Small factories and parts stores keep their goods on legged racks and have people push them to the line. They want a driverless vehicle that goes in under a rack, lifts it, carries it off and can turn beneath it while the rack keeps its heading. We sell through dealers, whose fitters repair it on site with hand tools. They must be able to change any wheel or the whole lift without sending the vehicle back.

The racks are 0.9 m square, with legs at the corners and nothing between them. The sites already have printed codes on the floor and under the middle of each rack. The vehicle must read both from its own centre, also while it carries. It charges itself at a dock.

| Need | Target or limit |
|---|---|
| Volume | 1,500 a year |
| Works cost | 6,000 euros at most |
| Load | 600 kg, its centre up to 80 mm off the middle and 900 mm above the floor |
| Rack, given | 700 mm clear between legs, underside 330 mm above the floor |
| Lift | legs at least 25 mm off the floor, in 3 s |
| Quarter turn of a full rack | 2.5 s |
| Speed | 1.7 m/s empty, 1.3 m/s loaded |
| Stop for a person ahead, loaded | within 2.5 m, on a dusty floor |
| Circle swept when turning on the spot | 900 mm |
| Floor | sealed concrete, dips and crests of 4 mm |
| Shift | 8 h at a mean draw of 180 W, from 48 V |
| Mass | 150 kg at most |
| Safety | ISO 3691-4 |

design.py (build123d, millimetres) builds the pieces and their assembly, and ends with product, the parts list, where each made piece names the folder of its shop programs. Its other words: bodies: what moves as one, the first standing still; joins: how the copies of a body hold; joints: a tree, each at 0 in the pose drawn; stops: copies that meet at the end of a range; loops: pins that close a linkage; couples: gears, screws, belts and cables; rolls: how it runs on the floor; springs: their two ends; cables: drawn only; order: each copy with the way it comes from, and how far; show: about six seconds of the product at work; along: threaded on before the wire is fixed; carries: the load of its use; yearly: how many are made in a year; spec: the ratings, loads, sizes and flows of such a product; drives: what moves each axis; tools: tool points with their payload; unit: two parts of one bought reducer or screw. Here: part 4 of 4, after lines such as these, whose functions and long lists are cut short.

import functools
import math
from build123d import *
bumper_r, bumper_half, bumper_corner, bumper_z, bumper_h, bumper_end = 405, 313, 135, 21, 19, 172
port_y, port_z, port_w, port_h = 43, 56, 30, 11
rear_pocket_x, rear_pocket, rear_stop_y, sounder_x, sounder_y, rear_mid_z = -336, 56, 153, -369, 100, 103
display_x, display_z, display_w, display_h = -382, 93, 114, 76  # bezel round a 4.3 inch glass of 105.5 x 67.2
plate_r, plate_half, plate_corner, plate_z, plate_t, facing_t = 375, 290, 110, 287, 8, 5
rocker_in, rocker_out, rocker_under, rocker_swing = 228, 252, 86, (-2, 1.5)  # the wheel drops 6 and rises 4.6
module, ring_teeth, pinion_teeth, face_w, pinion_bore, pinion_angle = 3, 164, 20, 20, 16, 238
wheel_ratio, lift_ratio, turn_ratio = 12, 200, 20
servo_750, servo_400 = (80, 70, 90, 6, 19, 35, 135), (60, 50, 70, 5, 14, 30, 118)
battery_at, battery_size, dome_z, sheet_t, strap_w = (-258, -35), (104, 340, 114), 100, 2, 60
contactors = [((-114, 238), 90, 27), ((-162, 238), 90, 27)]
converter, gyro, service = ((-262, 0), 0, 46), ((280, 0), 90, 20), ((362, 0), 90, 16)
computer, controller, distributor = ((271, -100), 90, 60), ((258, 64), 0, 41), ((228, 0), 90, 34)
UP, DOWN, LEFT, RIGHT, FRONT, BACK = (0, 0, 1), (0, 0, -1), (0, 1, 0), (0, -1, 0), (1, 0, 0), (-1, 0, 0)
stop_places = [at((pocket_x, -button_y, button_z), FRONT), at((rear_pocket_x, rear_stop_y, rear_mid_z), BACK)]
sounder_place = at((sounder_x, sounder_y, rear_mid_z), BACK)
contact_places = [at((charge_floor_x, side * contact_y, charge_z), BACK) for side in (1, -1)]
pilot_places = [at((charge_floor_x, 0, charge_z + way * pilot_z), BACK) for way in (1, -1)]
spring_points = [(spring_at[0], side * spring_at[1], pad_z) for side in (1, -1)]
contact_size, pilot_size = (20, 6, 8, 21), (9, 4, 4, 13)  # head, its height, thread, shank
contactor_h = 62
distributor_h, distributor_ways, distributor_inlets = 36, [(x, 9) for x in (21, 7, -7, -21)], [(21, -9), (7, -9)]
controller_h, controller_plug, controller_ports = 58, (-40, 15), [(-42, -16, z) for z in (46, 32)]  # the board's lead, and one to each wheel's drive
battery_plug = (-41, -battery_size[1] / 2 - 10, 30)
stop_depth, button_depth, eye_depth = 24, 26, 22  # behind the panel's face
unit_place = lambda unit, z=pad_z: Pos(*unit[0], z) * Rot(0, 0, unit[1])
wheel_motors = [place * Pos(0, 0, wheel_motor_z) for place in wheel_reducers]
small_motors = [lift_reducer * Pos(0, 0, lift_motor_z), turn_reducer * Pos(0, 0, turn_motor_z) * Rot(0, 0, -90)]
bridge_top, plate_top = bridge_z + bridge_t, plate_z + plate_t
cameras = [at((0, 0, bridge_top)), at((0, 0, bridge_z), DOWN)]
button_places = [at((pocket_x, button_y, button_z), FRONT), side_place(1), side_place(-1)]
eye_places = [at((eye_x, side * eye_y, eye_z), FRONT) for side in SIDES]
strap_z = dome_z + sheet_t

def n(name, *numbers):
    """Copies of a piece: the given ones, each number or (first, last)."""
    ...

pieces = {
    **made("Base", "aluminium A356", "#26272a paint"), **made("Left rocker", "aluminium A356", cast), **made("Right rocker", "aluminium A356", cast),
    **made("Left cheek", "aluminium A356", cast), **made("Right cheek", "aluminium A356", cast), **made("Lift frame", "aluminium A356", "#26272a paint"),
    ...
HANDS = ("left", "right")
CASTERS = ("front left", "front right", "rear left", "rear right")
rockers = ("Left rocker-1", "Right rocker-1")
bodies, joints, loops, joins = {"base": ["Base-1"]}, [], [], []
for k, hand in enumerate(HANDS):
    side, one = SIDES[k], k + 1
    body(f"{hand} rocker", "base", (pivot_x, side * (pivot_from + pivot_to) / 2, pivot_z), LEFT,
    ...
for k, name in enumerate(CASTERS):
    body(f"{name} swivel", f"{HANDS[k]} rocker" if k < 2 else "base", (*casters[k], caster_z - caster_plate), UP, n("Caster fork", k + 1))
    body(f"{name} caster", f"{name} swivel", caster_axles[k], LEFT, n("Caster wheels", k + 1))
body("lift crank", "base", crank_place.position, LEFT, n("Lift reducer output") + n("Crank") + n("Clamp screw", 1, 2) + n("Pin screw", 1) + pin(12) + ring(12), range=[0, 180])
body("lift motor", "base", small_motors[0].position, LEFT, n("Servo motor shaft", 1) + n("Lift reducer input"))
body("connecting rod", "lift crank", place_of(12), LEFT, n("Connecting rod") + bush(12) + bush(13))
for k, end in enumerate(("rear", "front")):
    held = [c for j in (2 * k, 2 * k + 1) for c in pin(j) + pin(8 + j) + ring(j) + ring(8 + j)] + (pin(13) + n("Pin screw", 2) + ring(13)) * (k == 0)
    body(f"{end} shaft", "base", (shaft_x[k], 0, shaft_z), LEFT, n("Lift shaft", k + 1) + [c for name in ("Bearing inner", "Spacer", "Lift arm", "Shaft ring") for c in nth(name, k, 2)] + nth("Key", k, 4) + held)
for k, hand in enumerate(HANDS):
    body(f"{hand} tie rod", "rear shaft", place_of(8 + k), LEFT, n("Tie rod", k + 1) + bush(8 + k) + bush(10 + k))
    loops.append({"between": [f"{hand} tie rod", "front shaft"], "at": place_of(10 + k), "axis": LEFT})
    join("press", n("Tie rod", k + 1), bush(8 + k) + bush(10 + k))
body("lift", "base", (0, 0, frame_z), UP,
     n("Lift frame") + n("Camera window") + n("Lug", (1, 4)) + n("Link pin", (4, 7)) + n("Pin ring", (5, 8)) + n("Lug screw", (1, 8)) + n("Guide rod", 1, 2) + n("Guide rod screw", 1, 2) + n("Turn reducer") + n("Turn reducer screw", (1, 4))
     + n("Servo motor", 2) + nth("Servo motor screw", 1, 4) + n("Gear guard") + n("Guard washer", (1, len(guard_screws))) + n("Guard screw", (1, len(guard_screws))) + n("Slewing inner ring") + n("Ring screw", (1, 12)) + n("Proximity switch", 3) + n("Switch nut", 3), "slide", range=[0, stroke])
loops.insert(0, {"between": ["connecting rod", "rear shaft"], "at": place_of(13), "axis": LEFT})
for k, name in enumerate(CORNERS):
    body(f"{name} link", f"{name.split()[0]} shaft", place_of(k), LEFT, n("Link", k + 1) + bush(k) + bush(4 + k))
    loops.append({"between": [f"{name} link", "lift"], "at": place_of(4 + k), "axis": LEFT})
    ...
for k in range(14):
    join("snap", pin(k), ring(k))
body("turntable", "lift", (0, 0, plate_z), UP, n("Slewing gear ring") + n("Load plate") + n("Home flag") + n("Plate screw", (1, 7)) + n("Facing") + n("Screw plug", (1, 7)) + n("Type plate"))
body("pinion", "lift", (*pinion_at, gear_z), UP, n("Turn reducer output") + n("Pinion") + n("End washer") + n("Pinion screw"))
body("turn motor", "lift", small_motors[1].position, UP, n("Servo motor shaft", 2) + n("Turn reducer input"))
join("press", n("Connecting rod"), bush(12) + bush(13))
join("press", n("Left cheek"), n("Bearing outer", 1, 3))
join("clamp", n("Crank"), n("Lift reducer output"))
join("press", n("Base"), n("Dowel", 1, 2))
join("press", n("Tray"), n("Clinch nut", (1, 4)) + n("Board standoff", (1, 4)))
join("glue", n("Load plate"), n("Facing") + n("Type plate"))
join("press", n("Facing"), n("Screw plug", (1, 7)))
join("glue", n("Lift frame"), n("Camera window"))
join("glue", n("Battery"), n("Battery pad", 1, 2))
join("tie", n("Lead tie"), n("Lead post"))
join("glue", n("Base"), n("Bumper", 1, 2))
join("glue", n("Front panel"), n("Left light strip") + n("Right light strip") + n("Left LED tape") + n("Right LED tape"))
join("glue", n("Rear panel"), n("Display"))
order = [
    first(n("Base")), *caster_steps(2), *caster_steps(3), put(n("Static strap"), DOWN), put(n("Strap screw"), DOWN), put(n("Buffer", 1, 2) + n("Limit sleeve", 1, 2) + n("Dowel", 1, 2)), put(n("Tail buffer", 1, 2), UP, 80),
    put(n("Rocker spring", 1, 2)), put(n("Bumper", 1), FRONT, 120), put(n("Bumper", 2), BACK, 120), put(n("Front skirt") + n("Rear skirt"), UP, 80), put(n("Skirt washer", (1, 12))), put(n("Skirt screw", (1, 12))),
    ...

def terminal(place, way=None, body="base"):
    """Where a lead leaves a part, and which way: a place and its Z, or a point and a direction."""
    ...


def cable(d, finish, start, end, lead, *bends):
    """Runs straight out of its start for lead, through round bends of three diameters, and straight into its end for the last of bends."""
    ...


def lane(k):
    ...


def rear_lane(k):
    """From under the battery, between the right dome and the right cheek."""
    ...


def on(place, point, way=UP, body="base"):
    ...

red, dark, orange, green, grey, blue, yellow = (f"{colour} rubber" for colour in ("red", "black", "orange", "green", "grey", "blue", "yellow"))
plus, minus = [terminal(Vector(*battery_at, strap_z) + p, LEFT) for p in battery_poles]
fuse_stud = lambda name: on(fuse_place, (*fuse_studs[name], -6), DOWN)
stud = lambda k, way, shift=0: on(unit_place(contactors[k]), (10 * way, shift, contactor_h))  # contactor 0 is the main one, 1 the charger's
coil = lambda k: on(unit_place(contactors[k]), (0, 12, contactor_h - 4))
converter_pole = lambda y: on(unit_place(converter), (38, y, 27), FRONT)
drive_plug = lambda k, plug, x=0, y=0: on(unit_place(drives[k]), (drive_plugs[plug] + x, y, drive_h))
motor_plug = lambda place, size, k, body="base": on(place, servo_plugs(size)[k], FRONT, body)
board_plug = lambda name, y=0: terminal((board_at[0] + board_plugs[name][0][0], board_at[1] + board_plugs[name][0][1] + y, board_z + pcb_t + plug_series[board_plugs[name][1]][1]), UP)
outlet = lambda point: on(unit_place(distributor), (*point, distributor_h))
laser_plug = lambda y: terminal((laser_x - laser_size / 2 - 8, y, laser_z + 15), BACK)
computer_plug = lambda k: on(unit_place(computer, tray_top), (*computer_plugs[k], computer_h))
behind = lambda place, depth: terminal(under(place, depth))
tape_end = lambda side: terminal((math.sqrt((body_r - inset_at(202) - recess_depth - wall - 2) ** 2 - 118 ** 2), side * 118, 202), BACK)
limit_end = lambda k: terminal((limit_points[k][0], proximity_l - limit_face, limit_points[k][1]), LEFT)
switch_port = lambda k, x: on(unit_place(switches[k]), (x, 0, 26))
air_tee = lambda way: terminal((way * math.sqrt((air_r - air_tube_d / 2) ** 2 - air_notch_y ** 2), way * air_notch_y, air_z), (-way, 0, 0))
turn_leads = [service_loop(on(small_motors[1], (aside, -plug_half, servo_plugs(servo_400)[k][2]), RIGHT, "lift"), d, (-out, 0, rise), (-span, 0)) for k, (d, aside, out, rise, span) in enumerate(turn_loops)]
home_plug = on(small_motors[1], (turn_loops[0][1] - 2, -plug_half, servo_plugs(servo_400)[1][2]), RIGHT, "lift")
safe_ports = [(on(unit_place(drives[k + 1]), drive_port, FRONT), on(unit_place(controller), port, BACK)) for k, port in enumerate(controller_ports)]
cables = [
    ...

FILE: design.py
    cable(6, red, fuse_stud("main"), stud(1, 1), 12, 12),  # fuse to the contactors
    cable(6, red, stud(0, -1), outlet(distributor_inlets[0]), 76, (260, 228, 183), (260, 228, 114), (260, 185, 114), (300, 185, 114), (300, 72, 114), 33),  # main contactor to the distributor
    cable(6, dark, fuse_stud("main return"), outlet(distributor_inlets[1]), 30, (-100, 209, 124), (-100, 209, 186), (308, 209, 186), (308, 209, 114), (308, 7, 114), 33),  # main return
    cable(6, red, behind(contact_places[0], contact_size[3]), stud(1, -1), 35, (-316, 22, 129), (-316, 147, 129), (-200, 147, 129), (-200, 228, 129), 22),  # charge contact to its contactor
    cable(6, dark, behind(contact_places[1], contact_size[3]), fuse_stud("charge return"), 31, (-320, -22, 140), (-320, 160, 140), (-230, 160, 140), (-230, 279, 108), 46),  # charge return
    cable(11, orange, motor_plug(wheel_motors[0], servo_750, 0, "left rocker"), drive_plug(1, 0), 36, (90, 100, 196), 59),  # left wheel motor and brake
    cable(11, orange, motor_plug(wheel_motors[1], servo_750, 0, "right rocker"), drive_plug(2, 0), 100, (154, -100, 196), 59),  # right wheel motor and brake
    cable(8, orange, motor_plug(small_motors[0], servo_400, 0), drive_plug(0, 0), 27, (-132, 66, 166), 29),  # lift motor and brake
    cable(8, orange, turn_leads[0], drive_plug(3, 0), 31, (-200, -294, 110), (-108, -294, 110), (-108, -294, 212), (-108, -239, 212), (-30, -239, 186), (20, -239, 186), (90, -239, 213), 76),  # turntable motor and brake
    cable(4, green, motor_plug(small_motors[0], servo_400, 1), drive_plug(0, 1), 32, (36, -104, 171), (36, 35, 171), (114, 35, 171), 34),  # lift encoder
    cable(4, green, motor_plug(wheel_motors[0], servo_750, 1, "left rocker"), drive_plug(1, 1), 18, (72, 47, 150), 13),  # left wheel encoder
    cable(4, green, motor_plug(wheel_motors[1], servo_750, 1, "right rocker"), drive_plug(2, 1), 18, (72, -49, 150), 13),  # right wheel encoder
    cable(4, green, turn_leads[1], drive_plug(3, 1), 40, (-222, -294, 101), (-99, -294, 101), (-99, -294, 196), (-99, -231.5, 196), (-40, -231.5, 183), (0, -231.5, 183), (74, -231.5, 212), (74, -120, 203), 66),  # turntable encoder
    cable(7, grey, board_plug("controller"), on(unit_place(controller), (*controller_plug, controller_h)), 72, 108),  # safety controller
    cable(4, yellow, *safe_ports[0], 7, 7),  # left wheel's speed and brake release
    cable(4, yellow, *safe_ports[1], 15, 17),  # right wheel's speed and brake release
    cable(3, red, fuse_stud("control"), converter_pole(19), 19, (-146, 212, 135), (-196, 212, 135), (-196, 19, 135), 28),  # converter, from the battery
    cable(3, red, on(unit_place(contactors[1]), (-10, 5, contactor_h - 4), LEFT), converter_pole(12), 25, (-192, 206, 135), (-192, 12, 135), 32),  # converter, from the dock
    cable(3, dark, fuse_stud("control return"), converter_pole(5), 13, (-134, 219, 141), (-196, 219, 141), (-196, 5, 141), 28),  # converter's return
    cable(4, grey, converter_pole(-18), drive_plug(3, 2, 0, -3.4), 27, (-197, -18, 130), (-197, -176, 130), *lane(5), (185, -204.5, 183), (230, -204.5, 198), (230, -69.4, 198), 13),  # 24 V to the drives' logic
    cable(4, grey, converter_pole(-10), board_plug("supply"), 28, (-196, -10, 147), (-196, 215, 147), (-100, 215, 147), (-100, 215, 192), (261, 215, 192), 52),  # 24 V to the safety board
    cable(4, grey, board_plug("computer"), computer_plug(4), 52, (243, 43, 192), 22),  # computer, 24 V and CAN
    cable(5, grey, laser_plug(7), board_plug("laser"), 43, (268, 61, 174), 38),  # laser's supply and protective field
    cable(4, "clear", air_tee(1), switch_port(0, 7), 16, (347, 140, 96), (347, 60, 96), 25),  # air from the front bumper
    cable(4, "clear", air_tee(-1), switch_port(1, 7), 24, (-344, -140, 69), (-344, -40, 69), (-300, -40, 69), (-300, 7, 96), 25),  # air from the rear bumper
    cable(4, grey, behind(stop_places[0], stop_depth), board_plug("front stop"), 16, (280, -173, 189), 53),  # front stop button
    cable(4, grey, behind(stop_places[1], stop_depth), board_plug("rear stop"), 13, (-299, rear_stop_y, 156), (-299, 215, 156), (-108, 215, 156), (-108, 215, 198), (241, 215, 198), 62),  # rear stop button
    cable(4, grey, switch_port(0, -6), board_plug("front bumper"), 53, (328, 111, 124), (328, 111, 150), 14),  # front pressure switch
    cable(4, grey, switch_port(1, -6), board_plug("rear bumper"), 16, (-334, -56, 87), *rear_lane(0), (261, -227, 183), (261, 10, 183), 26),  # rear pressure switch
    cable(4, grey, coil(0), board_plug("main coil"), 89, (-126, 209, 192), (241, 209, 192), 57),  # main contactor's coil and mirror contact
    cable(3, grey, coil(1), board_plug("charge coil"), 89, (268, 238, 192), (268, 123.5, 192), 52),  # charge contactor's coil
    cable(3, grey, behind(sounder_place, stop_depth - 2), board_plug("sounder"), 23, (-324, 143, 123), (-200, 143, 123), (-200, 221, 123), (-112, 221, 123), (-112, 221, 183), (241, 221, 204), 69),  # sounder
    cable(3, grey, behind(button_places[0], button_depth), converter_pole(-2), 22, (272, 239, 180), (-116, 239, 180), (-116, 203, 180), (-116, 203, 144), (-192, 203, 144), (-192, -2, 144), 32),  # power button
    cable(3, grey, behind(button_places[1], button_depth), board_plug("reset"), 21, (0, 257, 219), (0, 236, 219), (0, 236, 198), (268, 236, 198), (268, 135, 198), 62),  # reset button
    cable(3, grey, behind(button_places[2], button_depth), board_plug("release"), 28, (0, -250, 210), (0, -226, 210), (248, -226, 189), (248, 35, 189), (248, 100, 147), 12),  # brake release button
    cable(3, grey, tape_end(1), board_plug("left light"), 56, 26),  # left light
    cable(3, grey, tape_end(-1), board_plug("right light"), 35, (324, -118, 183), (324, 89.5, 183), 47),  # right light
    cable(3, dark, limit_end(0), board_plug("low"), 32, (176, -76, 154.5), (176, 43, 154.5), 19),  # lift lowered
    cable(3, dark, limit_end(1), board_plug("high"), 29, (-95.5, -79, 159), (184, -79, 159), (184, 43, 159), 24),  # lift raised
    cable(1.5, red, behind(pilot_places[0], pilot_size[3]), board_plug("pilot", 1.2), 29, (-330, 0, 112), (-330, -70, 90), *rear_lane(4), (252.5, -209, 183), (252.5, 20, 183), (252.5, 98.2, 189), 55),  # pilot contact
    cable(1.5, dark, behind(pilot_places[1], pilot_size[3]), board_plug("pilot", -1.2), 23, (-336, 0, 104), (-336, -76, 83), *rear_lane(3), (256, -212.5, 183), (256, 95.8, 183), 49),  # pilot return
    cable(5, blue, board_plug("drives"), drive_plug(0, 2, 0, 3.4), 17, 16),  # bus and torque release
    cable(5, blue, laser_plug(-7), computer_plug(8), 51, (260, -84, 205), 35),  # laser's data
    cable(4, blue, on(cameras[0], (31, -4, 11), FRONT), computer_plug(3), 13, (44, -4, 165), (44, -84, 165), (212, -84, 165), (212, -84, 192), 22),  # upward code camera
    cable(4, blue, on(cameras[1], (31, -4, 11), FRONT), computer_plug(2), 21, (52, -76, 166), (216, -76, 166), (216, -49, 198), (243, -49, 198), 28),  # downward code camera
    cable(3, blue, behind(eye_places[0], eye_depth), computer_plug(9), 45, (299, 98, 180), 10),  # left front camera
    cable(3, blue, behind(eye_places[1], eye_depth), computer_plug(7), 24, (320, -100, 180), 10),  # right front camera
    cable(4, blue, terminal((display_x + 16, -30, display_z), FRONT), computer_plug(1), 26, (-340, -82, 77), *rear_lane(2), (190, -217, 183), (239, -217, 204), 34),  # display
    cable(3, blue, terminal(Vector(*battery_at, strap_z) + battery_plug, RIGHT), computer_plug(0), 14, (-196, -229, 132), (-196, -184, 132), *lane(1), (200, -222, 183), (243, -222, 195), 25),  # battery's protection board
    cable(3, blue, on(unit_place(gyro), (0, 0, 20)), computer_plug(6), 49, (320, 0, 114), (320, -94, 114), (320, -94, 180), (299, -94, 180), 10),  # gyro
    cable(4, blue, on(unit_place(service), (-port_y, 8, 9), LEFT), computer_plug(5), 20, (334, -43, 114), (324, -132, 114), (324, -132, 183), 13),  # service port
]

payload_kg = 600
mesh_ratio = ring_teeth / pinion_teeth
wheel_torque, small_torque, overload = 2.39, 1.27, 3  # N m rated, and peak over rated
motor_speed = 3000 * 6  # degrees a second
wheel_limit, lift_limit, turn_limit = 100, 290, 320  # N m at the joints: each drive's current is limited to its reducer's rating


def drive(joint, by, torque, ratio, efficiency, limit):
    rated = round(torque * ratio * efficiency)
    return {"joint": joint, "by": by, "rated": rated, "peak": min(overload * rated, limit), "speed": round(motor_speed / ratio), "brake": True}


product = {
    "name": "Latent lifting AGV",
    "yearly": 1500,
    "pieces": pieces,
    "bodies": bodies,
    "joins": joins,
    "joints": joints,
    "loops": loops,
    "stops": [{"joint": f"{hand} rocker", "at": swing, "between": [rockers[k], f"{buffer}-{k + 1}"]} for k, hand in enumerate(HANDS) for buffer, swing in zip(("Tail buffer", "Buffer"), rocker_swing)],
    "springs": [{"copy": f"Rocker spring-{k + 1}", "from": ["base", list(p)], "to": [f"{HANDS[k]} rocker", [*p[:2], rocker_under]]} for k, p in enumerate(spring_points)],
    "couples": [*[{"follows": f"{hand} motor", "drive": f"{hand} wheel", "ratio": wheel_ratio, "between": n("Wheel reducer input", k + 1) + n("Wheel reducer output", k + 1), "unit": True} for k, hand in enumerate(HANDS)],
                {"follows": "lift motor", "drive": "lift crank", "ratio": lift_ratio, "between": n("Lift reducer input") + n("Lift reducer output"), "unit": True},
                {"follows": "pinion", "drive": "turntable", "ratio": -mesh_ratio, "between": n("Pinion") + n("Slewing gear ring")},
                {"follows": "turn motor", "drive": "pinion", "ratio": turn_ratio, "between": n("Turn reducer input") + n("Turn reducer output"), "unit": True}],
    "drives": [*[drive(f"{hand} wheel", n("Wheel motor", k + 1) + n("Wheel motor shaft", k + 1), wheel_torque, wheel_ratio, 0.94, wheel_limit) for k, hand in enumerate(HANDS)],
               drive("lift crank", n("Servo motor", 1) + n("Servo motor shaft", 1), small_torque, lift_ratio, 0.9, lift_limit),
               drive("turntable", n("Servo motor", 2) + n("Servo motor shaft", 2), small_torque, turn_ratio * mesh_ratio, 0.9, turn_limit)],
    "tools": [{"on": "Facing-1", "at": [0, 0, plate_top + facing_t], "payload_kg": payload_kg}],
    "rolls": {"along": FRONT, "wheels": [[f"{hand} wheel", f"Tyre-{k + 1}"] for k, hand in enumerate(HANDS)] + [[f"{name} caster", f"Caster wheels-{k + 1}"] for k, name in enumerate(CASTERS)]},
    "carries": [{"on": ["Facing-1"], "newtons": round(payload_kg * 9.81)}],
    "cables": cables,
    "order": order,
    "show": [{"move": {"roll": 400}, "seconds": 1.2}, {"move": {"lift crank": 180}, "seconds": 2}, {"move": {"turntable": 90}, "seconds": 1.2}, {"move": {"roll": 0}, "seconds": 1.2}, {"move": {"lift crank": 0, "turntable": 0}, "seconds": 2}],
    "spec": {"size": [2 * bumper_r, 2 * bumper_half, plate_top + facing_t], "grams": 135000, "volts": 48, "watts": 180, "run_hours": 8},
}
